Our research group runs virtual-reality studies in which people close their fingers on nothing. We need a hand-worn haptic device for the right hand that makes a virtual object feel solid between the thumb and three fingers.

1. Stop the index, middle and ring fingers separately from closing toward the thumb, each against up to 106 N. It never has to push a finger.
2. The stop must work anywhere in at least 140 mm of finger travel, within 30 ms of the command.
3. Opening the hand must free the fingers, even with a dead battery.
4. Each finger must be able to swing 25° to any side of its line to the thumb.
5. Report each finger's distance from the thumb to 1 mm, 100 times a second, and the hand's orientation, over Bluetooth.
6. No more than 55 g, battery included; people wear it for a whole session.
7. Five hours on a charge from one 3.7 V lithium cell, the kind our safety office accepts. It charges from our USB micro-B cables.
8. One build must fit most adult hands, indoors and dry.
9. A damaged finger mechanism must be exchangeable with a screwdriver, without soldering.
10. We take 20 a year. The first five should be with study participants eight weeks after the order.
11. Aim for 900 dollars each in parts and assembly. There is no budget for tooling.

The maker is a general prototype workshop: sheet metal, welding, small lathes and mills, several kinds of 3D printing, laser cutting, casting in silicone moulds, woodwork and an electronics bench, with the usual catalogue and circuit-board suppliers.

The designer's answer:

**Where 106 N should go**

The force decides the layout. If I anchor the device on the back of the hand, 106 N at a fingertip some 80 mm from its knuckle asks for 8.5 N m at each finger, and a frame to carry it. That can't weigh 55 g. If I brace each finger directly against the thumb, the force runs straight through a strut and the hand closes the loop itself.

The strut must shorten by 140 mm. A single-stage telescope with that stroke is still about 140 mm long when closed, so nobody could pinch anything small. I choose a fixed rod on the thumb and a slider on the finger; the spare rod simply sticks out behind the finger. With a 205 mm tube, the slider runs from 49.3 to 204.95 mm from the ball's centre, which is 155.6 mm of travel.

**A brake that the finger powers**

A motor that holds the finger through a small drum would need 106 N x 1.7 mm = 180 N mm. A 6 mm gearmotor stalls at 4.1. Bigger motors break the mass, the battery and the price. But the device never has to push, so a motor only needs to set a brake and the finger can supply the force.

I use the principle of a bar clamp. A lever with a 9 mm jaw surrounds the rod and pivots 14.5 mm from it, on the line of the finger's pull. Cocked by 8°, it jams: 106 x 14.5 = 1,540 N mm, shared by lands about 6.5 mm apart, gives 240 N at each end. A second, inclined opening in the jaw is shaped like a pointed arch, whose flanks touch the rod 64° from the crown. They multiply the pressing force by 1/cos 64° = 2.3. Friction then has to be only 106 / (2 x 240 x 2.3) = 0.10, and I expect 0.15 to 0.25 for aluminium on carbon. The wedge would stick only above tan 26° = 0.49, so it lets go.

The lever is milled from 7075-T6. Its arm, 3 x 5.2 mm, bends at about 150 MPa, and I estimate up to 330 at the root; the alloy yields near 500. The jaw's walls, 0.7 mm beside the bore, aren't in that sum: the flanks spread them with 240 / 2 x tan 64° = 246 N, and their stress must be worked out.

A silicone ring opens the lever with 0.31 N on a 19.1 mm arm, or 6.0 N mm. With 17% added where the line turns round a steel rivet, and a ratio of 4.84 between drum and lever, the motor must give 6.0 x 1.17 / 4.84 = 1.45 N mm. It is rated at 1.6, which a slightly harder ring could exceed, so the torque must be measured. The drum turns 38.7°.

The finger hangs on the slider's body and not on the lever, so nothing that the finger does can set the brake. Two guides of 3.6 mm lie on either side of the jaw, whose bore is 3.8, so the open jaw clears the rod above and below. Sideways it can still brush it, until the lever's play of 0.2 mm is cut below 0.1.

**The rod as a strut**

At full opening the free length from ball to lever is 177 mm, and the finger loads the rod off its axis with those 1,540 N mm. A pultruded carbon tube of 3.5 x 1 mm has I = 7.3 mm⁴ and buckles at π² x 120,000 x 7.3 / 177² = 276 N. With the bending amplified by the axial load, the stress is about 410 MPa, against roughly 1,000 in compression. A 3 mm tube would buckle at 148 N, and the same sum gives nearly 1,300 MPa, so it fails. The bore stays at 1 mm because the jaw pinches the wall, and five sensor cores, 0.76 mm across together, still pass.

**Three balls on one thumb**

Each rod ends in a 6.6 mm aluminium ball. The balls sit 7 mm apart on an arc, in sockets split between a thumb base and a screwed cap. The socket's mouth stops the neck at 30°. A 1 mm pin in each ball runs in a window of the cap and ends the spin at 30° each way, so the lead inside can't be wound up.

This is the delicate place. The 3 mm neck with its 1.1 mm bore has a section modulus of 2.6 mm³ and yields at 1,300 N mm, which is 6 N sideways at the rod's tip. A larger ball would spread the rods and add mass, so it stays open: when the balls move apart, as they must for the travel, ball and neck must grow to bear the knocks of a session.

**Feeling and measuring**

A hinge lets the finger pad turn 45° each way. The pad lies on the nail, and the strap goes round the pulp, because a closing finger pulls away from its nail side. Hook-and-loop straps are meant to cover the range of hands.

A linear encoder along the rod would need a scale and a guided reading head. A time-of-flight sensor at the rod's tip costs a few dollars, weighs next to nothing and reads a 36 mm PET disc on the slider. The disc is round, so it stays in view as the slider rolls. The inertial sensor sits in the case, which is fixed to the thumb base by a dovetail and two screws.

**Made without tools**

Twenty bases and sixty sliders a year can't pay for moulds, and there is no money for any. Loaded plastic pieces are sintered in PA12, and the slider's working bores are drilled or reamed afterwards. The tip housings, their lids and the drum caps have finer detail and carry no grip, so they are resin prints. Ball ends, drums and brass sleeves are turned. Tubes, pins, gearmotors and connectors come from catalogues.

**Wires, assembly and repair**

Each sensor lead runs inside its rod and through the ball's centre, where a swing doesn't pull at it. Each motor's twisted pair hangs in a free loop of 218 mm, against 205 mm between its ends at full reach. A screwed clamp at the case takes the pull, and every finger has its own two plugs.

I build each finger as a unit: ball end on the rod, finished slider threaded on, then tip housing, sensor and lid. The case goes on the base, then boards and cell, then the three balls under the socket cap, the plugs, the clamp and the cover. A finger comes off again by three screws and two plugs; the cap and clamp loosen the other two fingers meanwhile. The silicone ring drops over two open hooks and is renewed without tools.

**Check against the request**

- 106 N a finger: missed as long as the tube may split. Strut and lever arm have margin, but I estimate 73 MPa of hoop tension in the tube under the jaw, and carbon bears only 40 to 80 across its fibres. The tube needs fibres wound round it too. How thick that layer must be has to be worked out, and the strut recalculated with the lengthwise fibres that are left. The finger pad's front plate is 2.25 mm thick at its middle, with a section modulus of 7.6 mm³, and bends at 106 x 10.4 / 8 / 7.6 = 18 MPa; at 1.65 mm it would reach about 36, which leaves little margin in PA12. The 1.5 mm pivot pins bend at about 53 x 2 / 0.33 = 320 MPa, and the hinge pins, which are coiled and hollow, at about 370. Stainless pins would have little margin there, so both are of hardened steel, which bears over 1,000. Each brake gets a proof load, then a look for splits.
- 140 mm of travel: missed by three fingers together; one alone gets 155.6 mm, once its neighbours are out of the way. With the rods 19° apart, two discs side by side meet about 86 mm from the balls, so closed fingers must spread or stagger. Side by side they get at most 205 - 86 = 119 mm, a miss: the balls must sit further apart, so that sliders and fingers all pass each other with the discs at 65 mm. Whether hands can close so widely spread, and the base then stays straight on the thumb, must be tried.
- 30 ms: to be tested. The drum's turn takes 4 ms at full speed; with run-up I estimate 20, to which the radio's delay must be added.
- Freed by opening the hand: in normal use the motor has already unwound. With a dead battery the ring must turn the gearmotor back with 6.0 / 1.17 / 4.84 = 1.06 N mm, which falls to about 0.65 as the lever opens; to be tested.
- 25° of swing: met at 30° for each finger, once its neighbours are out of the way; missed toward one that stays. Of the 19° between rods, a 36 mm disc takes 8° even at full opening, so about 11° is left. The balls' new spacing must allow for this too.
- 1 mm at 100 Hz, and orientation, over Bluetooth: the chosen sensors and the RN4871 radio module offer the rate, but time-of-flight readings can err by several millimetres; to be tested with the thin disc. I calibrate each sensor along its rod; if over 1 mm of error remains, a thread from the slider to a sprung reel with an encoder must replace it. The inertial sensor turns with the thumb: it must move to the back of the hand, unless the group says that the thumb's orientation will do.
- 55 g: missed. Rods and tips 14, sliders 17, levers 4, pads 3, base and case 12, boards 5 and cell 8 make about 63 g. I know no cheap way to lose 8 g: would the group accept 63 g, plus a larger cell and a wider thumb base?
- Five hours: missed at the full sensing rate. 350 mAh / 5 h = 70 mA, and three tip sensors at 22 mA take 66 of that. If they range for half the time it should fit; to be tested. The full rate is asked for throughout, so that larger cell is needed, sized from the whole device's current.
- 3.7 V cell and micro-B charging: met with one 350 mAh pouch cell, charged at 210 mA through a micro-B socket. Whether the safety office accepts this kind must be asked before the larger one is chosen.
- Fit on adult hands: to be tested. Indoors and dry, the case needs no seals.
- Exchange with a screwdriver: no soldering is needed, but the sensor plugs stand out only 1.3 mm; whether they pull out by hand is to be tested.
- 20 a year, first five in eight weeks: no piece waits for a mould, but a supplier must still be found for the wound tube at 3.5 x 1 mm; whether eight weeks suffice must be worked out from delivery times and the changes below.
- 900 dollars: not costed; it must be priced before release. Printing, the small gearmotors and the optical sensor serve it; the wound tube may not.

**Rods that may split in the hand**

The wound tube, the larger balls set further apart on a wider base, their thicker necks, the lever's smaller play, the larger cell and, should they be needed, the reel and the inertial sensor's place on the back of the hand aren't in the model that follows. All of them hold up its release, and the tube even a first trial on a hand.

design.py (build123d, millimetres) builds the pieces and their assembly, and ends with product, the parts list, where each made piece names the folder of its shop programs. Its other words: bodies: what moves as one, the first standing still; joins: how the copies of a body hold; joints: a tree, each at 0 in the pose drawn; flexible: thin and springy; stops: copies that meet at the end of a range; couples: gears, screws, belts and cables; springs: their two ends; cables: drawn only; order: each copy with the way it comes from, and how far; show: about six seconds of the product at work; stands: false if it is held, hung or bolted down; mounted: what a wall, door or bench holds; yearly: how many are made in a year; spec: the ratings, loads, sizes and flows of such a product; drives: what moves each axis; tools: tool points with their payload. Part 1 of 3:

FILE: design.py
"""A hand-worn haptic device. A base on the thumb carries three rods on ball joints;
a slider on each rod is strapped to a fingertip and can be locked by a one-way brake."""
import math

from build123d import *


FINGERS = ("index", "middle", "ring")
BALL_HEIGHT = 89.5
ROD_FAN = (18.6, -6.3, -18.6)        # above the horizontal
ROD_LEAN = (6, 0, 0)                # toward the palm
ROD_SPIN = (58, 25, 25)             # long end of the tip housing away from the palm
SLIDER_AT = (166, 170.5, 166)       # ball centre to target disc
SLIDER_ROLL = (12, 14, 8)
PAD_SWING = (35, 26, 24)

# ---- Ranges
BALL_SWING, BALL_SPIN, ROLL_RANGE, PAD_RANGE = 30, 30, 60, 45  # each way
GRIP_NEWTONS = 106

# ---- Rod and ball end; along the rod, +x points to the thumb
# The tube is a strut that the finger loads off its axis. Its bore just takes the sensor lead, so that the jaw pinches a thick wall.
ROD_D, ROD_BORE, ROD_L = 3.5, 1, 205
BOND_L, BOND_D, BLEED_D = 6, ROD_D + 0.1, 0.6  # surplus glue leaves by the bleed hole
# The socket's lip reaches into the waist, and its mouth stops the neck beyond it. Waist and neck bear 1300 N mm, or 6 N at the tip.
BALL_D, WAIST_D, WAIST_END, NECK_D, NECK_FROM, NECK_END, NECK_FILLET = 6.6, 2.7, 3.4, 3, 3.8, 5.2, 0.5
COLLAR_D, COLLAR_FROM, ROD_SEAT = 5.2, 5.8, 6.3
COLLAR_TO = ROD_SEAT + BOND_L
LEAD_BORE, LEAD_ROOM_D, LEAD_ROOM_TO, LEAD_FLARE_D, LEAD_FLARE = 1.1, 1.8, 1.3, 3.8, 60
# A pin in the ball runs in a window of the socket cap and stops the spin. It leans back, so that the lip stays whole in front of the window.
SPIN_PIN_D, SPIN_PIN_L, SPIN_PIN_HOLE, SPIN_PIN_DEEP, SPIN_PIN_LEAN = 1, 3, 1.05, 1.7, 18
TIP_CLOCK = 41                      # the tip housing is bonded at this angle to the pin
EDGE, PIN_EDGE = 0.3, 0.2           # lead-in chamfers, and those of the pins' holes

# ---- Tip housing and its sensor board; x = 0 is the face toward the disc
TIP_L, TIP_W, TIP_T, TIP_SHORT, TIP_CORNER = 21, 11, 5.8, 7, 1.2
TIP_BOSS_D, TIP_BOSS_END_D, TIP_BOSS_L = 6.2, 5.3, 4.7
TIP_WALL, TIP_LID_T, TIP_BOARD_AT, TIP_HUB = 1, 0.7, 2.1, 3.4
TIP_RECESS = (8, 2.4, 0.35)         # in each long side: length, width, depth
LID_SPRING, LID_SLIT, LID_BARB, LID_BARB_L = 16, 0.6, 0.35, 4
LID_GRIP_AT, LID_GRIP_L, LID_GRIP_T = -1.8, 1, 1.1  # two ribs pinch the lead's sleeve: place, length, thickness
TIP_AT = ROD_SEAT + ROD_L - BOND_L + TIP_BOSS_L
TIP_MID = TIP_SHORT - TIP_L / 2
SENSOR_AT, SENSOR_SIZE = 9.6, (4.4, 2.4, 1)  # VL53L4CD
BOARD_T = 0.8
SENSOR_BOARD = (8.6, 18.6)
SENSOR_PAD_AT, SENSOR_PAD_PITCH, SENSOR_PAD_HOLE, LEAD_WAY_D = -4.6, 1.27, 0.65, 1.4

# ---- Slider; x = 0 is the back of the disc, the finger hangs at -z
DISC_D, DISC_T, DISC_HOLE = 36, 0.35, ROD_D + 0.6
PEG_D, PEG_HOLE, PEG_AT = 1.4, 1.6, 5
FLANGE_T, FLANGE_H, STRUT_W, STRUT_T, STRUT_END = 1.8, 14.8, 6.4, 1.5, 19
MOTOR_Y, MOTOR_Z = -7.8, 0.6
HOUSING_AF, HOUSING_FROM, NOSE_FROM, HOUSING_TO, NOSE_AF = 8.4, 13.5, 38, 41.5, 6
CAP_T = 1.5
CAP_SPIGOT, CAP_KEY, CAP_STOP, CAP_PLAY = 0.8, 1, 45, 0.2  # the stop's width in degrees
NOSE_LUG = (10, 13, 19)             # tip, full section, end
LUG_H, WEB_Z, RIB_FROM, RIB_FOOT_Z = 8.8, -2.8, 20, -10.5
BLOCK_TO, BLOCK_H, BLOCK_CORNER, CHEEK_WALL, CHEEK_T = 37, 6.6, 0.6, 1.4, 2.2  # the cheeks beside the jaw, and below it
# The two guides lie on either side of the jaw and are tighter than it is, so the open jaw never touches the rod.
GUIDE_D = ROD_D + 0.1               # bored in the sleeve, and drilled in the steady beyond the lever
SLEEVE_D, SLEEVE_SEAT_D, SLEEVE_L, SLEEVE_EDGE, SLEEVE_FLANGE_D, SLEEVE_FLANGE_L = 4.45, 4.5, 6, 0.1, 5.2, 1.6
SLEEVE_TO = NOSE_LUG[2] + SLEEVE_FLANGE_L
# The bracket that carries the finger: two cheeks for the lever's pivot, and two ears for the fingertip's hinge
BRACKET_ROOT, BRACKET_BACK, BRACKET_FLARE_Z, BRACKET_FRONT, FOOT_Z = 23, 25, -7, 29.3, -19
HINGE_X, HINGE_EAR_R, EAR_TOP, FORK_TOP, FORK_BOTTOM = 32.4, 2.7, -8.2, -10.8, -16.3
NOTCH_Z, NOTCH_H, NOTCH_DEPTH, BRACKET_FILLET = -17.2, 1.2, 1.2, 4
HINGE_D, HINGE_L, HINGE_PLAY = 1.5, 12, 0.3  # its end stands out for pliers
MOTOR_D, MOTOR_L, GEARBOX_L, MOTOR_FROM, POCKET_D = 6, 16, 5, 19, 6.1
POCKET_TO = MOTOR_FROM + MOTOR_L - 0.15  # the motor's chamfer seats on the drill's cone
SHAFT_D, SHAFT_FLAT, SHAFT_L = 2, 0.75, 3.6
# The flanges run closer to the pocket than half the line's thickness, so a slack line stays on the drum.
DRUM_D, DRUM_CORE, DRUM_L, DRUM_FLANGE, DRUM_FROM, DRUM_DOG = 5.8, 3, 3.2, 0.8, 15.4, 0.9
DRUM_BORE, DRUM_FLAT, DRUM_EDGE = SHAFT_D + 0.04, SHAFT_FLAT + 0.02, 0.2  # a slip fit
DRUM_KNOT_D, DRUM_KNOT_AT, DRUM_KNOT_TURN = 0.6, 2.15, 300
DRUM_MID = DRUM_FROM + DRUM_L / 2
LINE_D, LINE_WAY_Y = 0.4, -1.5      # braided polyethylene; the side of its open groove
# DIN 660 rivet; the line turns round its shank, above its head
RIVET_D, RIVET_L, RIVET_HEAD, RIVET_HOLE, RIVET_Y, RIVET_Z = 1.6, 4, (2.8, 1), 1.65, -3.5, -4.6
RIVET_X, RIVET_HOLE_L = DRUM_MID + (RIVET_D + LINE_D) / 2, RIVET_L + 0.2
POST_T, POST_LIP = 1.5, 0.7         # the tendon's hook on the slider
TENDON_RING, TENDON_T, TENDON_MODULUS = (6, 0.5), 0.44, 0.7  # bore and cord as bought, its cord as stretched, and its shear modulus in MPa
PAIR_D, POWER_D, PAIR_PITCH = 1.5, 1.3, 22  # motor pair, battery wire, and the length of one twist
# The sensor lead is five twisted cores of stranded AWG 36 in ETFE, 0.76 across. They have no jacket in the rod; sleeves go over their ends afterwards,
# in the tip and from the ball's neck to the plug.
LEAD_CORES, CORE_D, LEAD_D, LEAD_GRIP = 5, 0.28, 0.9, 0.2

# ---- Brake lever, hidden in the bracket; its origin is on the rod, over the pivot
LEVER_X, LEVER_W, ARM_T, SIDE_PLAY = 27.6, 5.2, 3, 0.2
PIVOT_Z, PIVOT_D, PIVOT_L, PIVOT_HOLE, PIVOT_SEAT = -14.5, 1.5, 10, 1.55, 1.45  # on the line of the finger's pull
JAW_L, JAW_H, JAW_TOP, HOOK_LEAN, LINE_Z, LINE_HOLE = 9, 7.4, 5.8, 28, -5.4, 0.8
LEVER_FILLET, LEVER_CORNER, HEEL_R, JAW_EDGE = 0.9, 0.4, 1.2, 0.2
LEVER_HEEL, LEVER_HOOK = PIVOT_Z - ARM_T / 2, (JAW_H / 2 - JAW_TOP) * math.tan(math.radians(HOOK_LEAN))
# The jaw has a loose bore along the rod, and an inclined opening shaped like a pointed arch above and below. Cocked, it wedges the rod
# between the arch's flanks at each end. The arch is cut for a worn rod, so that every rod from 3.45 up bears on the flanks and not on their ends.
JAW_BORE, ARCH_ROD, ARCH_R, ARCH_FLANK, ARCH_ANGLE = ROD_D + 0.3, ROD_D - 0.05, 2.3, 64, 9  # the flanks touch so many degrees from the crown
LOCK_ANGLE = 8                      # where it bites on a new rod
JAW_MID = round(-PIVOT_Z * math.tan(math.radians(LOCK_ANGLE / 2)), 1)  # the point of the jaw that is on the rod's axis both open and cocked
JAW_OUT, JAW_IN = JAW_MID - JAW_L / 2, JAW_MID + JAW_L / 2
BLOCK_FROM, SLOT_HALF = LEVER_X + JAW_IN, LEVER_W / 2 + SIDE_PLAY
BLOCK_HALF, BRACKET_HALF = SLOT_HALF + CHEEK_WALL, SLOT_HALF + CHEEK_T
# The line runs from the rivet to the lever's arm, and the tendon from the hook on the lever's top to the post.
LINE_FROM = Vector(RIVET_X, RIVET_Y + (RIVET_D + LINE_D) / 2, (WEB_Z + RIVET_Z) / 2)
LINE_RUN = (Vector(LEVER_X - ARM_T / 2, 0, LINE_Z) - LINE_FROM).normalized()
LINE_ARM = LINE_RUN.X * (LINE_Z - PIVOT_Z) + LINE_RUN.Z * ARM_T / 2
DRUM_RATIO = LINE_ARM / ((DRUM_CORE + LINE_D) / 2)
DRUM_TURN = round(LOCK_ANGLE * DRUM_RATIO, 1)
LINE_DRAG = 1.17                    # polyethylene round the steel rivet: 76 degrees at a friction of 0.12
TENDON_Z = JAW_H / 2 + LEVER_FILLET
TENDON_FROM = LEVER_X + LEVER_FILLET * (1 - 1 / math.tan(math.radians(45 - HOOK_LEAN / 2)))
TENDON_SPAN, TENDON_ARM = BLOCK_FROM + POST_T - TENDON_FROM, TENDON_Z - PIVOT_Z
TENDON_STRETCH = 2 * (TENDON_SPAN + LEVER_W + TENDON_T + TENDON_ARM * math.radians(LOCK_ANGLE)) / (math.pi * sum(TENDON_RING))  # cocked
TENDON_PULL = math.pi / 2 * TENDON_RING[1] ** 2 * TENDON_MODULUS * (TENDON_STRETCH - TENDON_STRETCH ** -2)
MOTOR_STALL, MOTOR_RATED, MOTOR_RPM = 0.0041, 0.0016, 1500  # at the output of a gearbox of 70 % on 3.7 V
CELL_VOLTS, MOTOR_AMPS = 3.7, 0.25  # a stalled motor's current

# ---- Finger pad and straps
KNUCKLE_R = 2.9
PAD_W, PAD_FRONT, PAD_TOP, PAD_BOTTOM, PAD_DISH_R = 14, 7.4, -10.2, -19, 12
STRAP_T, STRAP_PLAY, FINGER_STRAP_W, THUMB_STRAP_W = 1, 0.15, 10, 12
LOOP_BACK, LOOP_R, LOOP_LOW, LOOP_RISE, LAYER = 4.2, 7.8, -17.1, 5.1, 1.05
LOOP_TAIL = 0.6
# A strap's middle line: start, heading, then straights and (turn to the left, radius).
# The finger strap is a spiral of back-to-back tape, and lies on itself all round the finger's pulp, where the grip presses its hooks home.
FINGER_LOOP = ((LOOP_BACK + LOOP_R - LOOP_TAIL, LOOP_LOW + LOOP_RISE + LOOP_R - LAYER), 0,
               [LOOP_TAIL, (-90, LOOP_R - LAYER), LOOP_RISE, (-180, LOOP_R - LAYER / 2), LOOP_RISE, (-180, LOOP_R), LOOP_RISE, (-125, LOOP_R + LAYER / 2), LOOP_TAIL])
# The thumb strap is folded back round a bar, so its tape has hooks and loops mixed on the one face; it laps by 27 mm.
THUMB_R = 9.3
THUMB_LOOP = ((18.9, -7), 104, [4.6, (-42, 5), 6.4, (162, THUMB_R), 7.5, (-210, 1.85), 4.25, (30, 2), 1.9, (-140, THUMB_R + LAYER), LOOP_TAIL])

# ---- Thumb base; its origin is behind the middle ball. The sockets are split at y = 0 between base and cap.
FAN_CENTRE, FAN_R, SOCKET_FAN = 18.7, 21.2, 19  # the balls lie on this arc
SOCKET_RIM, SOCKET_BACK, SOCKET_BLOCK, CAP_THICK = 3.4, 6, (11, 24.8), 6.8  # ball centre to face; its back, width and height; the cap is thicker over its windows
SOCKET_D, SOCKET_FLARE, SOCKET_THROAT, SOCKET_LAND, SOCKET_GAP_D = 6.8, 1.1, 56, 2.5, 2.8  # the lip ends so many degrees from the mouth's axis
WINDOW_PLAY, WINDOW_SPARE = 0.25, 11  # over the pin's end, and degrees beyond its swing
LEAD_WAY_W, LEAD_WAY_X, LEAD_LAYER, LEAD_BEND, LEAD_GRIP_Z = 1.1, 7, 0.95, 3, -13
REBATE_X, REBATE_TOP, REBATE_LOW = LEAD_WAY_X + LEAD_WAY_W / 2, 11, -16  # the cap bears on the rebate's back
REBATE = [(-8, 12.6), (-8, REBATE_LOW), (REBATE_X, REBATE_LOW), (REBATE_X, 1.6), (6, 6), (4.4, REBATE_TOP), (0, REBATE_TOP), (-1.6, 12.6)]
SOCKET_PEGS, SOCKET_PEG_D, SOCKET_PEG_L, SOCKET_PEG_PLAY = [(3.5, 8.6), (3.5, -8.9)], 1.6, 1.6, 0.3
SOCKET_PEG_SLOT = 2.5               # the lower peg's hole is so long toward the upper one, and takes up the scatter of two prints
SOCKET_SCREWS, SOCKET_SCREW, SOCKET_PILOT, SOCKET_CLEAR = [(3.5, s * 2.6) for s in (1, -1)], (1.7, 13), 1.35, 2.1
BASE_W, BASE_EDGE = 15, 0.8
BASE_OUTLINE = [(1.9, -13.5), (12.3, -15.6), (22, -8.6), (19.6, -2.4), (16.4, -1.6)]
CRADLE = [(16.4, -1.6), (9.7, 3.2), (7, 11.5)]
BASE_CROWN = [(7, 11.5), (6, 13.9), (0, 15.9), (-2.2, 13.4), (1.8, 9.5), (1.2, 0), (0.4, -10.5), (1.9, -13.5)]
BASE_POCKET = [(9, 0.9), (9, -6.8), (11, -6.4), (13.4, -2.6)]
BAR_D = 2.6
ROLL, ROLL_W, ROLL_H = [(4.7, 6), (6.4, -1), (7.6, -10.5)], 3.8, 0.9
RIDGES = [(4.8, 6.8), (5.9, 3.4), (6.6, -4.7), (7.4, -9)]
RIDGE_L, RIDGE_W, RIDGE_H, RIDGE_SLANT = 5, 1.2, 1.3, 28
SADDLE = [(10, 0.2), (15.6, -3.6), (15.6, -8.4), (12.4, -10.6), (10, -7.6)]
SCREWS = [(10.8, -10.2), (15.2, -6.6)]
CASE_SCREW, SCREW_PILOT, SCREW_CLEAR, EAR_T, EAR_R = (2.2, 9.5), 1.75, 2.7, 2, 2.6
# The case's key is a dovetail close to its side wall: it holds the case's front to the base, and the screwed ear holds the middle.
KEY_W, KEY_H, KEY_LAP, KEY_AT, KEY_PLAY = 3, 1.8, 1.2, -8.5, 0.2  # neck, height, and how far each flank spreads at 45 degrees
KEY_FROM, KEY_END_ROOM, KEY_LEAD = -5.5, 0.5, 0.5  # its nose in the base's y, the room before it, and the keyway's lead-in

# ---- Case; x across, y back along the thumb, z = 0 is the face on the base
CASE_AT, CASE_TILT, CASE_YAW = (23, -7.4, -7.9), 36, 11
CASE_W, CASE_L, CASE_STEP_X, CASE_STEP_Z, WALL = 24.6, 41, 9.1, -7.6, 0.9
CASE_DEEP, CASE_KNEE, CASE_DEEP_REAR, CASE_BEVEL, CASE_BEVEL_REAR = 21, 23.5, 15.6, 1.4, 3
COVER_T, COVER_BOTTOM, PIN_BAY = 0.9, -10.9, 3.6
CATCH_L, CATCH_W, CATCH_T, CATCH_BARB, CATCH_NOSE, CATCH_PLAY, CATCH_Z = 10, 4, 0.9, 0.6, 1.6, 0.1, -3.8
LATCH_L, LATCH_W, LATCH_T, LATCH_BARB, LATCH_NOSE = 12, 8, 1.1, (5, 0.7), 1.6
RAIL_LAP, RAIL_PLAY, RAIL_FROM = 0.8, 0.2, 8
BATTERY, BATTERY_FROM, BATTERY_BAY, BAY_RIBS = (19.6, 36, 5.2), 2.7, 20.2, (14, 8)  # front and rear ribs' lengths
BATTERY_Z, FOAM, FOAM_T, FOAM_CORNER = -3.8, (18, 4.5), 2, 0.6  # squeezed to 1.4
LINER, LINER_X, LINER_FROM, LINER_CORNER = (16, 37, 0.2), -0.4, 1.1, 1
BATTERY_WIRE_X, BATTERY_WIRE_Z = 9.2, (-4.2, -5.6)  # beside the 10.6 x 8.5 overmould of a USB micro-B plug
# The motor pairs lie flat in the two grooves of a comb, and a screwed clamp squeezes their 0.75 wires to 0.55.
COMB_Z, COMB_Y, COMB_T, COMB_WALL, COMB_ROOT, COMB_GROOVE = (-11.7, -16.7, -18.2), -4, 3.6, 0.9, 7, 1
CLAMP_T, CLAMP_GAP, CLAMP_SCREW, CLAMP_SCREW_Z, CLAMP_CLEAR = 1.4, 0.55, (1.7, 6), -14.2, 1.9
COMB_X, COMB_FACE = -CASE_W / 2 - SIDE_PLAY - COMB_T / 2, COMB_Y + CLAMP_GAP / 2 - COMB_GROOVE
COMB_LOW, COMB_HIGH = COMB_Z[-1] - PAIR_D / 2 - SIDE_PLAY - COMB_WALL, COMB_Z[0] + PAIR_D / 2 + SIDE_PLAY + COMB_WALL
COMB_BANDS = [(low - PAIR_D / 2, high + PAIR_D / 2) for low, high in ((COMB_Z[0], COMB_Z[0]), (COMB_Z[2], COMB_Z[1]))]
# Boards lie in the case's x and y; each has its origin in the middle of its front edge.
STACK_X, STACK_FROM, STACK_GAP, RADIO_GAP, INERTIAL_GAP = -1.55, 1.1, 4.2, 1.6, 2
CONTROLLER_Z = -10.2
DRIVER_Z = CONTROLLER_Z - STACK_GAP - BOARD_T
RADIO_Z = DRIVER_Z - RADIO_GAP - BOARD_T
CONTROLLER_BOARD, DRIVER_BOARD, RADIO_BOARD, INERTIAL_BOARD = (18.8, 38.6), (18.4, 20.8), (17.4, 24.3), (14, 13)
DRIVER_FRONT, INERTIAL_FROM, BOARD_CORNER = -0.4, 24.5, 0.8
LATCH_SLOT, LATCH_SLOT_R = (LATCH_BARB[0] + 1.4, LATCH_NOSE + 0.6), 0.5
LATCH_SLOT_Y = CASE_L - WALL - LATCH_L + LATCH_NOSE + 0.1 - LATCH_SLOT[1] / 2 - STACK_FROM
HEADER_PITCH, HEADER_W, HEADER_HOLE, HEADER_PIN, HEADER_TAIL = 1.27, 2.1, 0.65, 0.4, 0.5
STACK_ROWS, STACK_PINS, STACK_MID = 7.2, 9, 14
INERTIAL_ROWS, INERTIAL_PINS, INERTIAL_FIRST = 5.6, (3, 4), 1.9  # the strips differ, so that the board goes on one way only
SERVICE_PITCH, SERVICE_PINS, SERVICE_HOLE, SERVICE_Y, SERVICE_H = 2, 8, 0.8, 1.3, 3.6
USB_X, USB_SIZE, USB_MOUTH = 4.4, (7.5, 5, 2.45), -0.7  # USB micro-B receptacle
# Side-entry sockets: width, depth and height; how far the plug goes in, and how far it stands out for the fingers
MOTOR_SOCKET, SENSOR_SOCKET = (4, 4.25, 2.9, 3, 2), (5, 2.2, 1, 1.5, 1.3)  # JST SH, 2 ways, and JST XSR, 6 ways
SENSOR_WAYS = (6, 0.6)              # count and pitch
PLUGS_X, MOTOR_SOCKET_Y, SENSOR_SOCKET_Y = (-5.9, 0, 5.9), 0.2, -0.1
POWER_PADS, POWER_HOLE, POWER_LANE = [(-6.3, 7), (-8, 7)], 0.8, -10.7
RADIO_SIZE, RADIO_Y = (9, 11.5, 2.1), 18.3  # RN4871; it faces outward, and its antenna reaches past the driver board
PLUG_AT, PLUG_TILT, PLUG_SIZE = (46.5, -11, -27), 61, (8.4, 4.5, 5.8)  # JST PH, two poles
PLUG_POLES = 2


# ---- Frames
def spot(frame, x=0, y=0, z=0):
    return [round(v, 3) for v in (frame * Pos(x, y, z)).position]


def shift(frame, x=0, y=0, z=0):
    return [round(v, 5) for v in (frame * Pos(x, y, z)).position - frame.position]


def way(frame, x=0, y=0, z=0):
    return shift(frame, *Vector(x, y, z).normalized())


BASE = Pos(0, 0, BALL_HEIGHT)
SOCKETS = [Pos(FAN_CENTRE, 0, 0) * Rot(0, side * SOCKET_FAN, 0) * Pos(-FAN_R, 0, 0) for side in (1, 0, -1)]
AXES = [BASE * Pos(s.position) * Rot(0, 0, -lean) * Rot(0, fan, 0) for s, lean, fan in zip(SOCKETS, ROD_LEAN, ROD_FAN)]
RODS = [a * Rot(-spin, 0, 0) for a, spin in zip(AXES, ROD_SPIN)]
BALLS = [r * Rot(TIP_CLOCK, 0, 0) for r in RODS]
SPIN_PIN = Rot(0, 0, -SPIN_PIN_LEAN) * Rot(-90, 0, 0) * Pos(0, 0, BALL_D / 2 - SPIN_PIN_DEEP)
TIPS = [r * Pos(-TIP_AT, 0, 0) for r in RODS]
SENSOR_BOARDS = [t * Plane((-TIP_BOARD_AT - BOARD_T, 0, 0), x_dir=(0, 1, 0), z_dir=(1, 0, 0)).location for t in TIPS]
SLIDERS = [a * Pos(-s, 0, 0) * Rot(roll, 0, 0) for a, s, roll in zip(AXES, SLIDER_AT, SLIDER_ROLL)]
MOTORS = [s * Pos(0, MOTOR_Y, MOTOR_Z) for s in SLIDERS]
LEVERS = [s * Pos(LEVER_X, 0, 0) for s in SLIDERS]
PADS = [s * Pos(HINGE_X, 0, 0) * Rot(0, 0, -swing) for s, swing in zip(SLIDERS, PAD_SWING)]
TENDONS = [s * Pos(TENDON_FROM, 0, TENDON_Z) for s in SLIDERS]
SEAT = Pos(CASE_AT) * Rot(0, -CASE_TILT, 0)
CASE_ON_BASE = SEAT * Rot(0, 0, CASE_YAW)
CASE = BASE * CASE_ON_BASE
CONTROLLER, DRIVER, RADIO = (CASE * Pos(STACK_X, STACK_FROM, z) for z in (CONTROLLER_Z, DRIVER_Z, RADIO_Z))
INERTIAL = CONTROLLER * Pos(0, INERTIAL_FROM, -INERTIAL_GAP - BOARD_T)
PLUG = BASE * Pos(PLUG_AT) * Rot(0, PLUG_TILT, 0)
ALONG_X, UNDER = Rot(0, 90, 0), Rot(0, 180, 0)
LOW = (Align.CENTER, Align.CENTER, Align.MIN)
FRONT_LOW = (Align.CENTER, Align.MIN, Align.MIN)


# ---- Shared sketches and features
def across(x):
    return Plane.YZ.offset(x)


def bore_x(d, x0, x1, y=0, z=0):
    """A round bar along x, to add or to cut."""
    return Solid.make_cylinder(d / 2, x1 - x0, Plane((x0, y, z), z_dir=(1, 0, 0)))


def lead_in(d, x, into, y=0, z=0, size=EDGE):
    """The chamfer at the mouth of a bore along x."""
    return Solid.make_cone(d / 2 + size, d / 2, size, Plane((x, y, z), z_dir=(into, 0, 0)))


def brick(x0, x1, y0, y1, z0, z1):
    return Solid.make_box(x1 - x0, y1 - y0, z1 - z0, Plane((x0, y0, z0)))


def walk(loop):
    """The stretches of a strap's middle line: start, heading, end, heading, and an arc's centre."""
    at, heading, steps = Vector(loop[0]), loop[1], loop[2]
    for step in steps:
        ahead = Vector(1, 0).rotate(Axis.Z, heading)
        if isinstance(step, tuple):
            turn, radius = step
            centre = at + ahead.rotate(Axis.Z, math.copysign(90, turn)) * radius
            end = centre + (at - centre).rotate(Axis.Z, turn)
        else:
            turn, centre, end = 0, None, at + ahead * step
        yield at, heading, end, heading + turn, centre
        at, heading = end, heading + turn


def band(loop, thickness, first=0, last=None):
    """The edge of a strap, or of some of its stretches, as a sketch on the xz plane."""
    side = lambda p, heading, s: p + Vector(0, s * thickness / 2).rotate(Axis.Z, heading)
    stretches = list(walk(loop))[first:last]
    with BuildSketch(Plane.XZ) as sketch:
        with BuildLine():
            for a, ha, b, hb, centre in stretches:
                for s in (1, -1):
                    if centre is None:
                        Line(side(a, ha, s), side(b, hb, s))
                    else:
                        ThreePointArc(side(a, ha, s), centre + (side(a, ha, s) - centre).rotate(Axis.Z, (hb - ha) / 2), side(b, hb, s))
            for p, heading in (stretches[0][:2], stretches[-1][2:4]):
                Line(side(p, heading, 1), side(p, heading, -1))
        make_face()
    return sketch.sketch


def octagon(x, flats, y=0, z=0):
    with BuildSketch(across(x)) as sketch:
        with Locations((y, z)):
            RegularPolygon(flats / 2, 8, major_radius=False, rotation=22.5)
    return sketch.sketch


def shaft_section(x, d, flat):
    """The D of the gearmotor's shaft."""
    with BuildSketch(across(x)) as sketch:
        Circle(d / 2)
        with Locations((0, -flat)):
            Rectangle(d, d, align=(Align.CENTER, Align.MAX), mode=Mode.SUBTRACT)
    return sketch.sketch


def row(count, pitch):
    return [(k - (count - 1) / 2) * pitch for k in range(count)]


STACK_HOLES = [(s * STACK_ROWS, STACK_MID + y) for s in (-1, 1) for y in row(STACK_PINS, HEADER_PITCH)]
INERTIAL_STRIPS = [(s * INERTIAL_ROWS, INERTIAL_FIRST + (pins - 1) * HEADER_PITCH / 2) for s, pins in zip((-1, 1), INERTIAL_PINS)]
INERTIAL_HOLES = [(x, mid + y) for (x, mid), pins in zip(INERTIAL_STRIPS, INERTIAL_PINS) for y in row(pins, HEADER_PITCH)]
_, BAR_HEADING, _, _, STRAP_BAR = list(walk(THUMB_LOOP))[5]


# ---- Rod, ball end and tip
def make_rod():
    with BuildPart() as rod:
        with BuildSketch(across(0)):
            Circle(ROD_D / 2)
            Circle(ROD_BORE / 2, mode=Mode.SUBTRACT)
        extrude(amount=-ROD_L)
        chamfer(rod.edges().filter_by(GeomType.CIRCLE), EDGE)
    return rod.part


WAIST_FROM = math.sqrt(BALL_D ** 2 - WAIST_D ** 2) / 2
DRILL_POINT = 0.3                   # height of a 118 degree point, in diameters
BALL_BACK = math.sqrt(BALL_D ** 2 - LEAD_FLARE_D ** 2) / 2
LEAD_FLARE_L = (LEAD_FLARE_D - LEAD_ROOM_D) / 2 / math.tan(math.radians(LEAD_FLARE / 2))
BLEED_AT = -ROD_SEAT - BLEED_D


def make_ball_end():
    """The sensor lead passes through the ball's centre, where a swing doesn't pull at it."""
    with BuildPart() as end:
        with BuildSketch() as section:
            with BuildLine():
                ThreePointArc((BALL_BACK, LEAD_FLARE_D / 2), (0, BALL_D / 2), (-WAIST_FROM, WAIST_D / 2))
                Polyline((-WAIST_FROM, WAIST_D / 2), (-WAIST_END, WAIST_D / 2), (-NECK_FROM, NECK_D / 2), (-NECK_END, NECK_D / 2), (-COLLAR_FROM, COLLAR_D / 2),
                         (EDGE - COLLAR_TO, COLLAR_D / 2), (-COLLAR_TO, COLLAR_D / 2 - EDGE),
                         (-COLLAR_TO, BOND_D / 2 + EDGE), (EDGE - COLLAR_TO, BOND_D / 2), (-ROD_SEAT, BOND_D / 2), (-ROD_SEAT, LEAD_BORE / 2),
                         (-LEAD_ROOM_TO - DRILL_POINT * (LEAD_ROOM_D - LEAD_BORE), LEAD_BORE / 2), (-LEAD_ROOM_TO, LEAD_ROOM_D / 2),
                         (BALL_BACK - LEAD_FLARE_L, LEAD_ROOM_D / 2), (BALL_BACK, LEAD_FLARE_D / 2))
            make_face()
            corners = ((-WAIST_FROM, WAIST_D / 2), (-NECK_END, NECK_D / 2))
            fillet([section.vertices().sort_by_distance(corner)[0] for corner in corners], NECK_FILLET)
        revolve(axis=Axis.X)
        with Locations(SPIN_PIN):
            Cylinder(SPIN_PIN_HOLE / 2, SPIN_PIN_L, align=LOW, mode=Mode.SUBTRACT)
            Cone(SPIN_PIN_HOLE / 2, 0, DRILL_POINT * SPIN_PIN_HOLE, rotation=(180, 0, 0), align=LOW, mode=Mode.SUBTRACT)
        with Locations((BLEED_AT, 0, 0)):
            Cylinder(BLEED_D / 2, COLLAR_D, rotation=(-90, 0, 0), align=LOW, mode=Mode.SUBTRACT)
    return end.part


def dowel(d, length):
    with BuildPart() as pin:
        Cylinder(d / 2, length, align=LOW)
        chamfer(pin.edges().filter_by(GeomType.CIRCLE), d / 10)
    return pin.part


def make_spin_pin():
    return dowel(SPIN_PIN_D, SPIN_PIN_L)


def tip_outline(x, inset=0):
    with BuildSketch(across(x)) as sketch:
        with Locations((0, TIP_MID)):
            RectangleRounded(TIP_W - 2 * inset, TIP_L - 2 * inset, max(TIP_CORNER - inset, 0.4))
    return sketch.sketch


def make_tip_housing():
    inside, mouth = TIP_W / 2 - TIP_WALL, TIP_LID_T - TIP_T
    with BuildPart() as tip:
        extrude(tip_outline(0), amount=TIP_LID_T - TIP_T)
        chamfer(tip.faces().sort_by(Axis.X)[-1].edges(), 0.5)
        extrude(tip_outline(-TIP_BOARD_AT, TIP_WALL), amount=-TIP_T, mode=Mode.SUBTRACT)
        extrude(tip_outline(-TIP_WALL, TIP_WALL + 0.6), amount=-TIP_T, mode=Mode.SUBTRACT)  # leaves the board's ledge
        add(brick(-TIP_BOARD_AT, -TIP_WALL, -inside, inside, -TIP_HUB, TIP_SHORT - TIP_WALL))  # solid round the boss
        # a recess in each long side; the lid's barbs catch in windows in its floor
        catch, (long, wide, deep) = mouth + LID_SLIT + 0.05, TIP_RECESS
        for s in (1, -1):
            with BuildSketch(Plane.XZ.offset(s * TIP_W / 2)):
                with Locations((catch + wide / 2, TIP_MID)):
                    RectangleRounded(wide, long, 0.5)
            extrude(amount=-s * deep, mode=Mode.SUBTRACT)
        add(brick(catch, -TIP_BOARD_AT - BOARD_T, -TIP_W, TIP_W, TIP_MID - LID_BARB_L / 2 - EDGE, TIP_MID + LID_BARB_L / 2 + EDGE), mode=Mode.SUBTRACT)
        add(brick(mouth, mouth + 0.5, -1.5, 1.5, TIP_SHORT - TIP_WALL, TIP_SHORT), mode=Mode.SUBTRACT)  # a notch to lift the lid by
        with BuildSketch():
            Polygon((0, 0), (TIP_BOSS_L, 0), (TIP_BOSS_L, TIP_BOSS_END_D / 2), (TIP_BOSS_L - 1.8, TIP_BOSS_D / 2), (0, TIP_BOSS_D / 2), align=None)
        revolve(axis=Axis.X)
        add([bore_x(BOND_D, TIP_BOSS_L - BOND_L, TIP_BOSS_L), lead_in(BOND_D, TIP_BOSS_L, -1),
             bore_x(LEAD_WAY_D, -TIP_BOARD_AT, 0)], mode=Mode.SUBTRACT)
        with BuildSketch(across(0)):  # the sensor's window
            with Locations((0, -SENSOR_AT)):
                RectangleRounded(SENSOR_SIZE[0] + 1.4, SENSOR_SIZE[1] + 1.4, 0.6)
        extrude(amount=-TIP_WALL, mode=Mode.SUBTRACT)
    return tip.part


def make_tip_lid():
    inside, root = TIP_W / 2 - TIP_WALL, TIP_LID_T - TIP_T + LID_SLIT
    with BuildPart() as lid:
        extrude(tip_outline(TIP_LID_T - TIP_T), amount=-TIP_LID_T)
        chamfer(lid.faces().sort_by(Axis.X)[0].edges(), EDGE)
        rim = TIP_T - TIP_LID_T - TIP_BOARD_AT - BOARD_T  # centres the lid and holds the board down
        extrude(tip_outline(TIP_LID_T - TIP_T, TIP_WALL + 0.1), amount=rim)
        chamfer(lid.faces().sort_by(Axis.X)[-1].edges(), 0.2)
        extrude(tip_outline(TIP_LID_T - TIP_T, TIP_WALL + 0.8), amount=rim, mode=Mode.SUBTRACT)
        # the rim's long sides are slit free, and spring their barbs into the housing; the barbs' backs slope at 40 degrees and let go when the lid is lifted
        add(brick(root - LID_SLIT, root, -TIP_W, TIP_W, TIP_MID - LID_SPRING / 2, TIP_MID + LID_SPRING / 2), mode=Mode.SUBTRACT)
        with BuildSketch(Plane.XY.offset(TIP_MID)):
            Polygon((root, inside - 0.1), (root + 1.4, inside - 0.1), (root + 0.7, inside + LID_BARB), (root + 0.55, inside + LID_BARB), align=None)
            mirror(about=Plane.XZ)
        extrude(amount=LID_BARB_L / 2, both=True)
        # two ribs pinch the lead between the board's hole and its solder joints
        floor, slot = TIP_LID_T - TIP_T, (LEAD_D - LEAD_GRIP) / 2
        with BuildSketch(Plane.XY.offset(LID_GRIP_AT)):
            top = floor + rim - SIDE_PLAY
            Polygon((floor, slot), (top - EDGE, slot), (top, slot + EDGE), (top, slot + LID_GRIP_T), (floor, slot + LID_GRIP_T), align=None)
            mirror(about=Plane.XZ)
        extrude(amount=LID_GRIP_L / 2, both=True)
    return lid.part


def bare_board(size, holes, front=0, latched=False):
    """holes: (diameter, places)."""
    with BuildPart() as board:
        with BuildSketch():
            with Locations((0, front + size[1] / 2)):
                RectangleRounded(*size, BOARD_CORNER)
            for d, places in holes:
                with Locations(places):
                    Circle(d / 2, mode=Mode.SUBTRACT)
            if latched:
                with Locations((0, LATCH_SLOT_Y)):
                    RectangleRounded(*LATCH_SLOT, LATCH_SLOT_R, mode=Mode.SUBTRACT)
        extrude(amount=BOARD_T)
    return board.part


SENSOR_BOARD_FRONT = TIP_MID - SENSOR_BOARD[1] / 2


def make_sensor_board():
    pads = [(x, SENSOR_PAD_AT) for x in row(LEAD_CORES, SENSOR_PAD_PITCH)]
    return bare_board(SENSOR_BOARD, [(LEAD_WAY_D, [(0, 0)]), (SENSOR_PAD_HOLE, pads)], SENSOR_BOARD_FRONT)


def make_distance_sensor():
    with BuildPart() as sensor:
        Box(*SENSOR_SIZE, align=LOW)
        with Locations([(x, 0, SENSOR_SIZE[2]) for x in row(2, 3)]):
            Hole(0.3, 0.2)
    return sensor.part


# ---- Slider
def hinge_ear(z):
    reach = math.hypot(HINGE_X - BRACKET_FRONT, BRACKET_HALF)
    turn = math.atan2(BRACKET_HALF, BRACKET_FRONT - HINGE_X) - math.acos(HINGE_EAR_R / reach)
    x, y = HINGE_X + HINGE_EAR_R * math.cos(turn), HINGE_EAR_R * math.sin(turn)
    with BuildSketch(Plane.XY.offset(z)) as sketch:
        with BuildLine():
            Polyline((x, y), (BRACKET_FRONT, BRACKET_HALF), (BRACKET_FRONT, -BRACKET_HALF), (x, -y))
            ThreePointArc((x, -y), (HINGE_X + HINGE_EAR_R, 0), (x, y))
        make_face()
    return sketch.sketch

def make_slider_body():
    """The finger hangs on this body and not on the lever, so nothing that it does can set the brake."""
    tip, full, lug_end = NOSE_LUG
    with BuildPart() as body:
        # motor housing
        extrude(octagon(HOUSING_FROM, HOUSING_AF, MOTOR_Y, MOTOR_Z), amount=NOSE_FROM - HOUSING_FROM)
        loft([octagon(NOSE_FROM, HOUSING_AF, MOTOR_Y, MOTOR_Z), octagon(HOUSING_TO, NOSE_AF, MOTOR_Y, 0)], ruled=True)
        # outer lug with its round nose
        with BuildSketch(across(full)):
            RectangleRounded(STRUT_W, LUG_H, 1)
        extrude(amount=lug_end - full)
        with BuildSketch(across(full)):
            RectangleRounded(STRUT_W, LUG_H, 1)
        with BuildSketch(across(tip)):
            RectangleRounded(STRUT_W - 0.2, STRUT_W, 2.8)
        loft(ruled=True)
        add(brick(HOUSING_FROM, lug_end, MOTOR_Y, 0, WEB_Z, LUG_H / 2))
        # stand-off: flange and two struts
        with BuildSketch(across(0)):
            RectangleRounded(STRUT_W + 0.8, FLANGE_H, 0.8)
        extrude(amount=FLANGE_T)
        with BuildSketch(Plane.XZ):
            with BuildLine():
                root, knee = FLANGE_H / 2 - EDGE, (STRUT_END - 4, LUG_H / 2 + STRUT_T)
                Polyline((STRUT_END, LUG_H / 2 - 1), (full + 0.5, LUG_H / 2 - 1), (full + 0.5, LUG_H / 2 + 0.2),
                         (FLANGE_T, root - STRUT_T), (FLANGE_T, root), knee)
                TangentArc(knee, (STRUT_END, LUG_H / 2 - 0.2), tangent=(knee[0] - FLANGE_T, knee[1] - root))
                Line((STRUT_END, LUG_H / 2 - 0.2), (STRUT_END, LUG_H / 2 - 1))
            make_face()
            mirror(about=Plane.XZ)
        extrude(amount=STRUT_W / 2, both=True)
        add([bore_x(PEG_D, -DISC_T, 0, z=s * PEG_AT) for s in (1, -1)])
        # the block round the jaw grows out of the lug, and a rib at the housing runs down into the bracket; the cocked tendon passes over its top
        for x, wide in ((full, STRUT_W), (lug_end, 2 * BLOCK_HALF)):
            with BuildSketch(across(x)):
                RectangleRounded(wide, BLOCK_H, BLOCK_CORNER)
        loft(ruled=True)
        with BuildSketch(across(lug_end)):
            with Locations(((MOTOR_Y + BLOCK_HALF) / 2, 0)):
                RectangleRounded(BLOCK_HALF - MOTOR_Y, BLOCK_H, BLOCK_CORNER)
        extrude(amount=BLOCK_TO - lug_end)
        with BuildSketch(Plane.XZ.offset(SLOT_HALF)):
            with BuildLine():
                Polyline((BRACKET_BACK, RIB_FOOT_Z), (BRACKET_FRONT, RIB_FOOT_Z), (BRACKET_FRONT, BLOCK_H / 2), (BRACKET_ROOT, BLOCK_H / 2),
                         (lug_end, LUG_H / 2), (lug_end, -BLOCK_H / 2), (RIB_FROM, -BLOCK_H / 2))
                TangentArc((BRACKET_BACK, RIB_FOOT_Z), (RIB_FROM, -BLOCK_H / 2), tangent=(0, 1))
            make_face()
        extrude(amount=CHEEK_T)
        # the bracket
        with BuildSketch(Plane.XZ) as side:
            Polygon((BRACKET_ROOT, WEB_Z), (BRACKET_ROOT, -BLOCK_H / 2), (BRACKET_BACK, BRACKET_FLARE_Z), (BRACKET_BACK, FOOT_Z), (BRACKET_FRONT, FOOT_Z),
                    (BRACKET_FRONT, FORK_TOP), (HINGE_X - 1, FORK_TOP), (HINGE_X + HINGE_EAR_R, -BLOCK_H / 2), (HINGE_X + HINGE_EAR_R, WEB_Z), align=None)
            fillet(side.vertices().sort_by_distance((BRACKET_BACK, BRACKET_FLARE_Z))[0], BRACKET_FILLET)
            with Locations((BRACKET_BACK, NOTCH_Z)):
                SlotOverall(2 * NOTCH_DEPTH, NOTCH_H, mode=Mode.SUBTRACT)
        extrude(amount=BRACKET_HALF, both=True)
        for low, high in ((FOOT_Z, FORK_BOTTOM), (FORK_TOP, EAR_TOP)):
            extrude(hinge_ear(low), amount=high - low)
        # the lever's slot, open above and toward the line; the jaw rests on its end
        arm_room = LEVER_X + ARM_T / 2 + SIDE_PLAY
        add([brick(lug_end, arm_room, -SLOT_HALF, SLOT_HALF, LEVER_HEEL - 2 * SIDE_PLAY, LUG_H), brick(arm_room, BLOCK_FROM, -SLOT_HALF, SLOT_HALF, EAR_TOP, LUG_H),
             brick(BLOCK_FROM, BLOCK_TO, -SLOT_HALF, SLOT_HALF, EAR_TOP, -BLOCK_H / 2),
             brick(BRACKET_BACK, BRACKET_BACK + NOTCH_DEPTH, -SLOT_HALF, SLOT_HALF, NOTCH_Z, LEVER_HEEL)], mode=Mode.SUBTRACT)
        with BuildSketch(Plane.XZ):
            with Locations((LEVER_X, PIVOT_Z)):
                Circle(PIVOT_SEAT / 2)
        extrude(amount=BRACKET_HALF, both=True, mode=Mode.SUBTRACT)
        with Locations((HINGE_X, 0, FOOT_Z)):
            Cylinder(HINGE_D / 2, EAR_TOP - FOOT_Z, align=LOW, mode=Mode.SUBTRACT)
        # the tendon's post
        with BuildSketch(Plane.XZ):
            back = BLOCK_FROM + POST_T
            Polygon((BLOCK_FROM, BLOCK_H / 2), (back, BLOCK_H / 2), (back, TENDON_Z + TENDON_T / 2), (back + POST_LIP, JAW_TOP - EDGE),
                    (back + POST_LIP, JAW_TOP), (BLOCK_FROM, JAW_TOP), align=None)
        extrude(amount=LEVER_W / 2, both=True)
        # bores for rod, sleeve, motor and leads, and the cap's keyway
        motor_end, key = MOTOR_FROM + MOTOR_L, (CAP_KEY + CAP_PLAY) / 2
        add([bore_x(SLEEVE_SEAT_D + EDGE, 0, FLANGE_T), bore_x(SLEEVE_SEAT_D, tip, lug_end), lead_in(SLEEVE_SEAT_D, lug_end, -1, size=PIN_EDGE),
             bore_x(GUIDE_D, BLOCK_FROM, BLOCK_TO), lead_in(GUIDE_D, BLOCK_TO, -1),
             bore_x(POCKET_D, HOUSING_FROM, POCKET_TO, MOTOR_Y, MOTOR_Z), lead_in(POCKET_D, HOUSING_FROM, 1, MOTOR_Y, MOTOR_Z),
             Solid.make_cone(POCKET_D / 2, 0, DRILL_POINT * POCKET_D, Plane((POCKET_TO, MOTOR_Y, MOTOR_Z), z_dir=(1, 0, 0))),
             bore_x(4.2, motor_end, motor_end + 2, MOTOR_Y, MOTOR_Z), bore_x(PAIR_D + EDGE, motor_end, HOUSING_TO, MOTOR_Y, MOTOR_Z),
             brick(HOUSING_FROM, HOUSING_FROM + CAP_SPIGOT + CAP_PLAY, MOTOR_Y, MOTOR_Y + HOUSING_AF / 2, MOTOR_Z - key, MOTOR_Z + key)], mode=Mode.SUBTRACT)
        # the pull line is laid in from below: out of a slot under the drum, and round the rivet toward the lever
        x0, x1 = DRUM_FROM + DRUM_FLANGE, DRUM_FROM + DRUM_L - DRUM_FLANGE
        add([brick(x0, x1, MOTOR_Y, RIVET_Y - 1, -LUG_H, MOTOR_Z - DRUM_CORE / 2), brick(x0, lug_end, RIVET_Y - 1, LINE_WAY_Y, -LUG_H, WEB_Z)], mode=Mode.SUBTRACT)
        with Locations(Pos(RIVET_X, RIVET_Y, RIVET_Z + RIVET_HOLE_L)):
            Cylinder(RIVET_HOLE / 2, RIVET_HOLE_L, rotation=(180, 0, 0), align=LOW, mode=Mode.SUBTRACT)
            Cone(RIVET_HOLE / 2, 0, DRILL_POINT * RIVET_HOLE, align=LOW, mode=Mode.SUBTRACT)
        for d, mouth, into in ((PIVOT_SEAT, (LEVER_X, BRACKET_HALF, PIVOT_Z), (0, -1, 0)), (HINGE_D, (HINGE_X, 0, FOOT_Z), (0, 0, 1)),
                               (RIVET_HOLE, (RIVET_X, RIVET_Y, WEB_Z), (0, 0, 1))):
            add(Solid.make_cone(d / 2 + PIN_EDGE, d / 2, PIN_EDGE, Plane(mouth, z_dir=into)), mode=Mode.SUBTRACT)
    return body.part


def make_line_guide():
    across_head, high = RIVET_HEAD
    with BuildPart() as rivet:
        with BuildSketch(Plane.XZ):
            with BuildLine():
                Polyline((0, high), (0, -RIVET_L), (RIVET_D / 2 - 0.2, -RIVET_L), (RIVET_D / 2, 0.2 - RIVET_L), (RIVET_D / 2, 0), (across_head / 2, 0))
                TangentArc((0, high), (across_head / 2, 0), tangent=(1, 0))
            make_face()
        revolve(axis=Axis.Z)
    return rivet.part


def make_drum_cap():
    spigot = POCKET_D - CAP_PLAY
    with BuildPart() as cap:
        extrude(octagon(0, HOUSING_AF), amount=-CAP_T)
        chamfer(cap.faces().sort_by(Axis.X)[0].edges(), 0.8)
        add(bore_x(spigot, 0, CAP_SPIGOT))
        # a key, and the stop on which the unwound drum's dog rests
        add(brick(0, CAP_SPIGOT, 0, HOUSING_AF / 2 - CAP_PLAY, -CAP_KEY / 2, CAP_KEY / 2))
        with BuildSketch():
            with Locations((CAP_SPIGOT, -spigot / 2)):
                Rectangle(DRUM_FROM - HOUSING_FROM - CAP_SPIGOT - CAP_PLAY, 1.2, align=Align.MIN)
        revolve(axis=Axis.X, revolution_arc=CAP_STOP)
    return cap.part


def make_guide_sleeve():
    with BuildPart() as sleeve:
        add([bore_x(SLEEVE_D, 0, SLEEVE_L), bore_x(SLEEVE_FLANGE_D, SLEEVE_L - SLEEVE_FLANGE_L, SLEEVE_L)])
        add(bore_x(GUIDE_D, 0, SLEEVE_L), mode=Mode.SUBTRACT)
        ends = sleeve.edges().filter_by(GeomType.CIRCLE).group_by(Axis.X)
        chamfer(ends[0] + ends[-1], SLEEVE_EDGE)
    return sleeve.part


def make_target_disc():
    with BuildPart() as disc:
        with BuildSketch():
            Circle(DISC_D / 2)
            Circle(DISC_HOLE / 2, mode=Mode.SUBTRACT)
            with Locations((PEG_AT, 0), (-PEG_AT, 0)):
                Circle(PEG_HOLE / 2, mode=Mode.SUBTRACT)
        extrude(amount=DISC_T)
    return disc.part


def make_gearmotor():
    with BuildPart() as motor:
        add([bore_x(MOTOR_D, 0, GEARBOX_L), bore_x(MOTOR_D - 0.3, GEARBOX_L, GEARBOX_L + 0.5), bore_x(MOTOR_D, GEARBOX_L + 0.5, MOTOR_L)])
        chamfer(motor.faces().sort_by(Axis.X)[-1].edges(), 0.2)
        add([brick(MOTOR_L, MOTOR_L + 1, y - 0.2, y + 0.2, -0.4, 0.4) for y in row(2, 1.4)])  # terminals
        add(bore_x(SHAFT_D + 0.05, 0, 3), mode=Mode.SUBTRACT)
    return motor.part


def make_gearmotor_shaft():
    with BuildPart() as shaft:
        add(bore_x(SHAFT_D, DRUM_FROM + DRUM_L - MOTOR_FROM, 3))
        extrude(shaft_section(0, SHAFT_D, SHAFT_FLAT), amount=-SHAFT_L)
    return shaft.part


DRUM_KNOT = Vector(0, DRUM_KNOT_AT, 0).rotate(Axis.X, DRUM_KNOT_TURN)


def make_drum():
    with BuildPart() as drum:
        with BuildSketch():
            with Locations((-DRUM_DOG, 0)):
                Rectangle(DRUM_DOG + DRUM_L, DRUM_D / 2, align=Align.MIN)
            with Locations((DRUM_FLANGE, DRUM_CORE / 2)):
                Rectangle(DRUM_L - 2 * DRUM_FLANGE, DRUM_D, align=Align.MIN, mode=Mode.SUBTRACT)
        revolve(axis=Axis.X)
        add(brick(-DRUM_DOG, 0, -DRUM_D, DRUM_D, -DRUM_D, 0), mode=Mode.SUBTRACT)  # the half that stays is the dog
        extrude(shaft_section(-DRUM_DOG, DRUM_BORE, DRUM_FLAT), amount=DRUM_DOG + DRUM_L, mode=Mode.SUBTRACT)
        add(lead_in(2 * DRUM_FLAT, DRUM_L, -1, size=DRUM_BORE / 2 + DRUM_EDGE - DRUM_FLAT), mode=Mode.SUBTRACT)
        add(bore_x(DRUM_KNOT_D, 0, DRUM_FLANGE, DRUM_KNOT.Y, DRUM_KNOT.Z), mode=Mode.SUBTRACT)  # the line is knotted behind this hole
    return drum.part


# ---- Brake lever, finger pad, strap
def lever_profile():
    half, arm = JAW_H / 2, ARM_T / 2
    corners = [((JAW_IN, JAW_TOP), LEVER_CORNER), ((LEVER_HOOK, JAW_TOP), LEVER_CORNER), ((0, half), LEVER_FILLET), ((JAW_OUT, half), LEVER_CORNER),
               ((JAW_OUT, -half), LEVER_CORNER), ((-arm, -half), LEVER_FILLET), ((-arm, LEVER_HEEL), HEEL_R), ((arm, LEVER_HEEL), HEEL_R),
               ((arm, -half), LEVER_FILLET), ((JAW_IN, -half), LEVER_CORNER)]
    with BuildSketch() as sketch:
        Polygon([c for c, _ in corners], align=None)
        for corner, radius in corners:
            fillet(sketch.vertices().sort_by_distance(corner)[0], radius)
    return sketch.sketch


def jaw_arch():
    """What four circles have in common; each touches the rod on one flank."""
    off, flank = ARCH_R - ARCH_ROD / 2, math.radians(ARCH_FLANK)
    with BuildSketch() as sketch:
        Circle(ARCH_R)
        for side in (1, -1):
            for up in (1, -1):
                with Locations((side * off * math.sin(flank), up * off * math.cos(flank))):
                    Circle(ARCH_R, mode=Mode.INTERSECT)
    return sketch.sketch


JAW_LANDS = Pos(JAW_MID, 0, 0) * Rot(0, ARCH_ANGLE, 0)


def make_brake_lever():
    with BuildPart() as lever:
        with BuildSketch(Plane.XZ):
            add(lever_profile())
        extrude(amount=LEVER_W / 2, both=True)
        chamfer(lever.edges().group_by(Axis.Y)[0] + lever.edges().group_by(Axis.Y)[-1], EDGE)  # the tendon lies round these edges
        with BuildSketch(Plane.XZ):
            with Locations((0, PIVOT_Z)):
                Circle(PIVOT_HOLE / 2)
        extrude(amount=LEVER_W / 2, both=True, mode=Mode.SUBTRACT)
        add([bore_x(JAW_BORE, JAW_OUT, JAW_IN), lead_in(JAW_BORE, JAW_OUT, 1, size=JAW_EDGE), lead_in(JAW_BORE, JAW_IN, -1, size=JAW_EDGE),
             bore_x(LINE_HOLE, -ARM_T / 2, ARM_T / 2, z=LINE_Z)], mode=Mode.SUBTRACT)
        with BuildSketch(Plane(JAW_LANDS * Plane.YZ.location)):
            add(jaw_arch())
        extrude(amount=JAW_L, both=True, mode=Mode.SUBTRACT)
    return lever.part


def make_pivot_pin():
    return dowel(PIVOT_D, PIVOT_L)


def make_hinge_pin():
    """ISO 8750 coiled spring pin, as it sits in its hole."""
    with BuildPart() as pin:
        Cylinder(HINGE_D / 2, HINGE_L, align=LOW)
        chamfer(pin.edges().filter_by(GeomType.CIRCLE), 0.3, HINGE_D / 10)
        Cylinder(HINGE_D / 5, HINGE_L, align=LOW, mode=Mode.SUBTRACT)
    return pin.part


def make_return_tendon():
    """A moulded ring. It drops from above over two open hooks, so it goes on last, and is renewed without tools."""
    half, back, front = (LEVER_W + TENDON_T) / 2, -TENDON_T / 2, TENDON_SPAN + TENDON_T / 2
    with BuildPart() as tendon:
        with BuildLine() as path:
            FilletPolyline((back, half), (front, half), (front, -half), (back, -half), radius=EDGE, close=True)
        with BuildSketch(Plane(path.wire() @ 0, z_dir=path.wire() % 0)):
            Circle(TENDON_T / 2)
        sweep(path=path.wire())
    return tendon.part


def make_finger_pad():
    # The flanks meet the edges of the bracket's cheeks at the ends of the swing.
    corner = math.hypot(BRACKET_FRONT - HINGE_X, BRACKET_HALF)
    flank = math.atan2(BRACKET_HALF, BRACKET_FRONT - HINGE_X) + math.acos(KNUCKLE_R / corner) - math.radians(PAD_RANGE)
    touch = (KNUCKLE_R * math.cos(flank), KNUCKLE_R * math.sin(flank))
    wide = (KNUCKLE_R - PAD_W / 2 * math.sin(flank)) / math.cos(flank)
    back, low = LOOP_BACK - STRAP_T / 2 - STRAP_PLAY, FORK_BOTTOM + SIDE_PLAY
    with BuildPart() as pad:
        with BuildSketch(Plane.XY.offset(low)):
            with BuildLine():
                Polyline(touch, (wide, PAD_W / 2), (back, PAD_W / 2), (back, -PAD_W / 2), (wide, -PAD_W / 2), (touch[0], -touch[1]))
                ThreePointArc((touch[0], -touch[1]), (-KNUCKLE_R, 0), touch)
            make_face()
        extrude(amount=FORK_TOP - SIDE_PLAY - low)
        chamfer(pad.edges().group_by(Axis.Z)[0] + pad.edges().group_by(Axis.Z)[-1], EDGE)
        with BuildSketch(Plane.XZ) as plate:
            with Locations((back, PAD_BOTTOM)):
                Rectangle(PAD_FRONT - back, PAD_TOP - PAD_BOTTOM, align=Align.MIN)
            fillet(plate.vertices().group_by(Axis.Y)[0], 0.8)
            with Locations((PAD_FRONT - 0.3 + PAD_DISH_R, (PAD_TOP + PAD_BOTTOM) / 2)):  # shallow, since the strap pulls on the plate with the whole grip
                Circle(PAD_DISH_R, mode=Mode.SUBTRACT)
        extrude(amount=PAD_W / 2, both=True)
        # the strap's slot
        with BuildSketch(Plane.XZ):
            with Locations((back, PAD_BOTTOM - 1)):
                Rectangle(STRAP_T, PAD_TOP - PAD_BOTTOM + 1, align=Align.MIN)
        extrude(amount=FINGER_STRAP_W / 2 + SIDE_PLAY, both=True, mode=Mode.SUBTRACT)
        extrude(band(FINGER_LOOP, STRAP_T + 2 * STRAP_PLAY, 3, 6), amount=FINGER_STRAP_W / 2 + SIDE_PLAY, both=True, mode=Mode.SUBTRACT)
        with Locations((0, 0, FOOT_Z)):
            Cylinder((HINGE_D + HINGE_PLAY) / 2, HINGE_L, align=LOW, mode=Mode.SUBTRACT)
    return pad.part


def make_finger_strap():
    with BuildPart() as strap:
        extrude(band(FINGER_LOOP, STRAP_T), amount=FINGER_STRAP_W / 2, both=True)
    return strap.part


def make_thumb_strap():
    with BuildPart() as strap:
        extrude(band(THUMB_LOOP, STRAP_T), amount=THUMB_STRAP_W / 2, both=True)
    return strap.part


# ---- Thumb base
def lead_way(socket):
    """The middle line of a sensor lead's groove: straight back from its ball, then down to the base's underside."""
    ball, back = Vector(socket.position.X, socket.position.Z), Vector(FAN_CENTRE - socket.position.X, -socket.position.Z)
    with BuildLine() as line:
        FilletPolyline(ball, ball + back * ((LEAD_WAY_X - ball.X) / back.X), (LEAD_WAY_X, REBATE_LOW), radius=LEAD_BEND)
    return line.wire()


def socket_room():
    """It shuts round its ball with a lip of 0.5 all round. The outer land of the mouth stops the neck, and a flare takes the lead."""
    swing, throat, back = math.radians(BALL_SWING), math.radians(SOCKET_THROAT), SOCKET_D / 2 + SOCKET_FLARE
    mouth = lambda x: (-x, x * math.tan(swing) + (NECK_D / 2 + 0.05) / math.cos(swing))
    lip = (-SOCKET_D / 2 * math.cos(throat), SOCKET_D / 2 * math.sin(throat))
    with BuildPart() as room:
        with BuildSketch():
            Circle(SOCKET_D / 2)
            Polygon((-SOCKET_RIM - 0.1, 0), (back, 0), (back, LEAD_WAY_W / 2 - 0.05), (BALL_BACK, 1.4), lip, mouth(SOCKET_LAND), mouth(SOCKET_RIM + 0.1), align=None)
            Rectangle(2 * SOCKET_D, SOCKET_D, align=(Align.CENTER, Align.MAX), mode=Mode.SUBTRACT)
        revolve(axis=Axis.X)
    return room.part


def spin_window():
    """The pin swings freely along it, and meets its two flanks at the ends of the spin."""
    flank = math.asin(math.cos(math.radians(SPIN_PIN_LEAN)) * math.sin(math.radians(BALL_SPIN)))
    reach, half = BALL_D / 2 - SPIN_PIN_DEEP + SPIN_PIN_L + WINDOW_PLAY, BALL_SWING + WINDOW_SPARE
    edge = lambda r, s: (r * math.cos(flank) - SPIN_PIN_D / 2 * math.sin(flank), s * (r * math.sin(flank) + SPIN_PIN_D / 2 * math.cos(flank)))
    with BuildPart() as window:
        with BuildSketch(Plane.XZ.rotated((0, 0, 90 - SPIN_PIN_LEAN - half))):
            with BuildLine():
                Polyline(edge(reach, 1), edge(BALL_D / 4, 1), edge(BALL_D / 4, -1), edge(reach, -1))
                ThreePointArc(edge(reach, -1), (math.hypot(*edge(reach, 1)), 0), edge(reach, 1))
            make_face()
        revolve(axis=Axis.Z, revolution_arc=2 * half)
    return window.part


def strap_room():
    """Room for the thumb strap round its bar."""
    with BuildSketch(Plane.XZ) as sketch:
        with Locations(STRAP_BAR - Vector(5, 0).rotate(Axis.Z, BAR_HEADING)):
            SlotCenterToCenter(10, BAR_D + 2 * STRAP_T + 0.9, rotation=BAR_HEADING)
        with Locations((STRAP_BAR.X, REBATE_TOP)):
            Rectangle(BAR_D, BAR_D, align=Align.MIN)
    return sketch.sketch
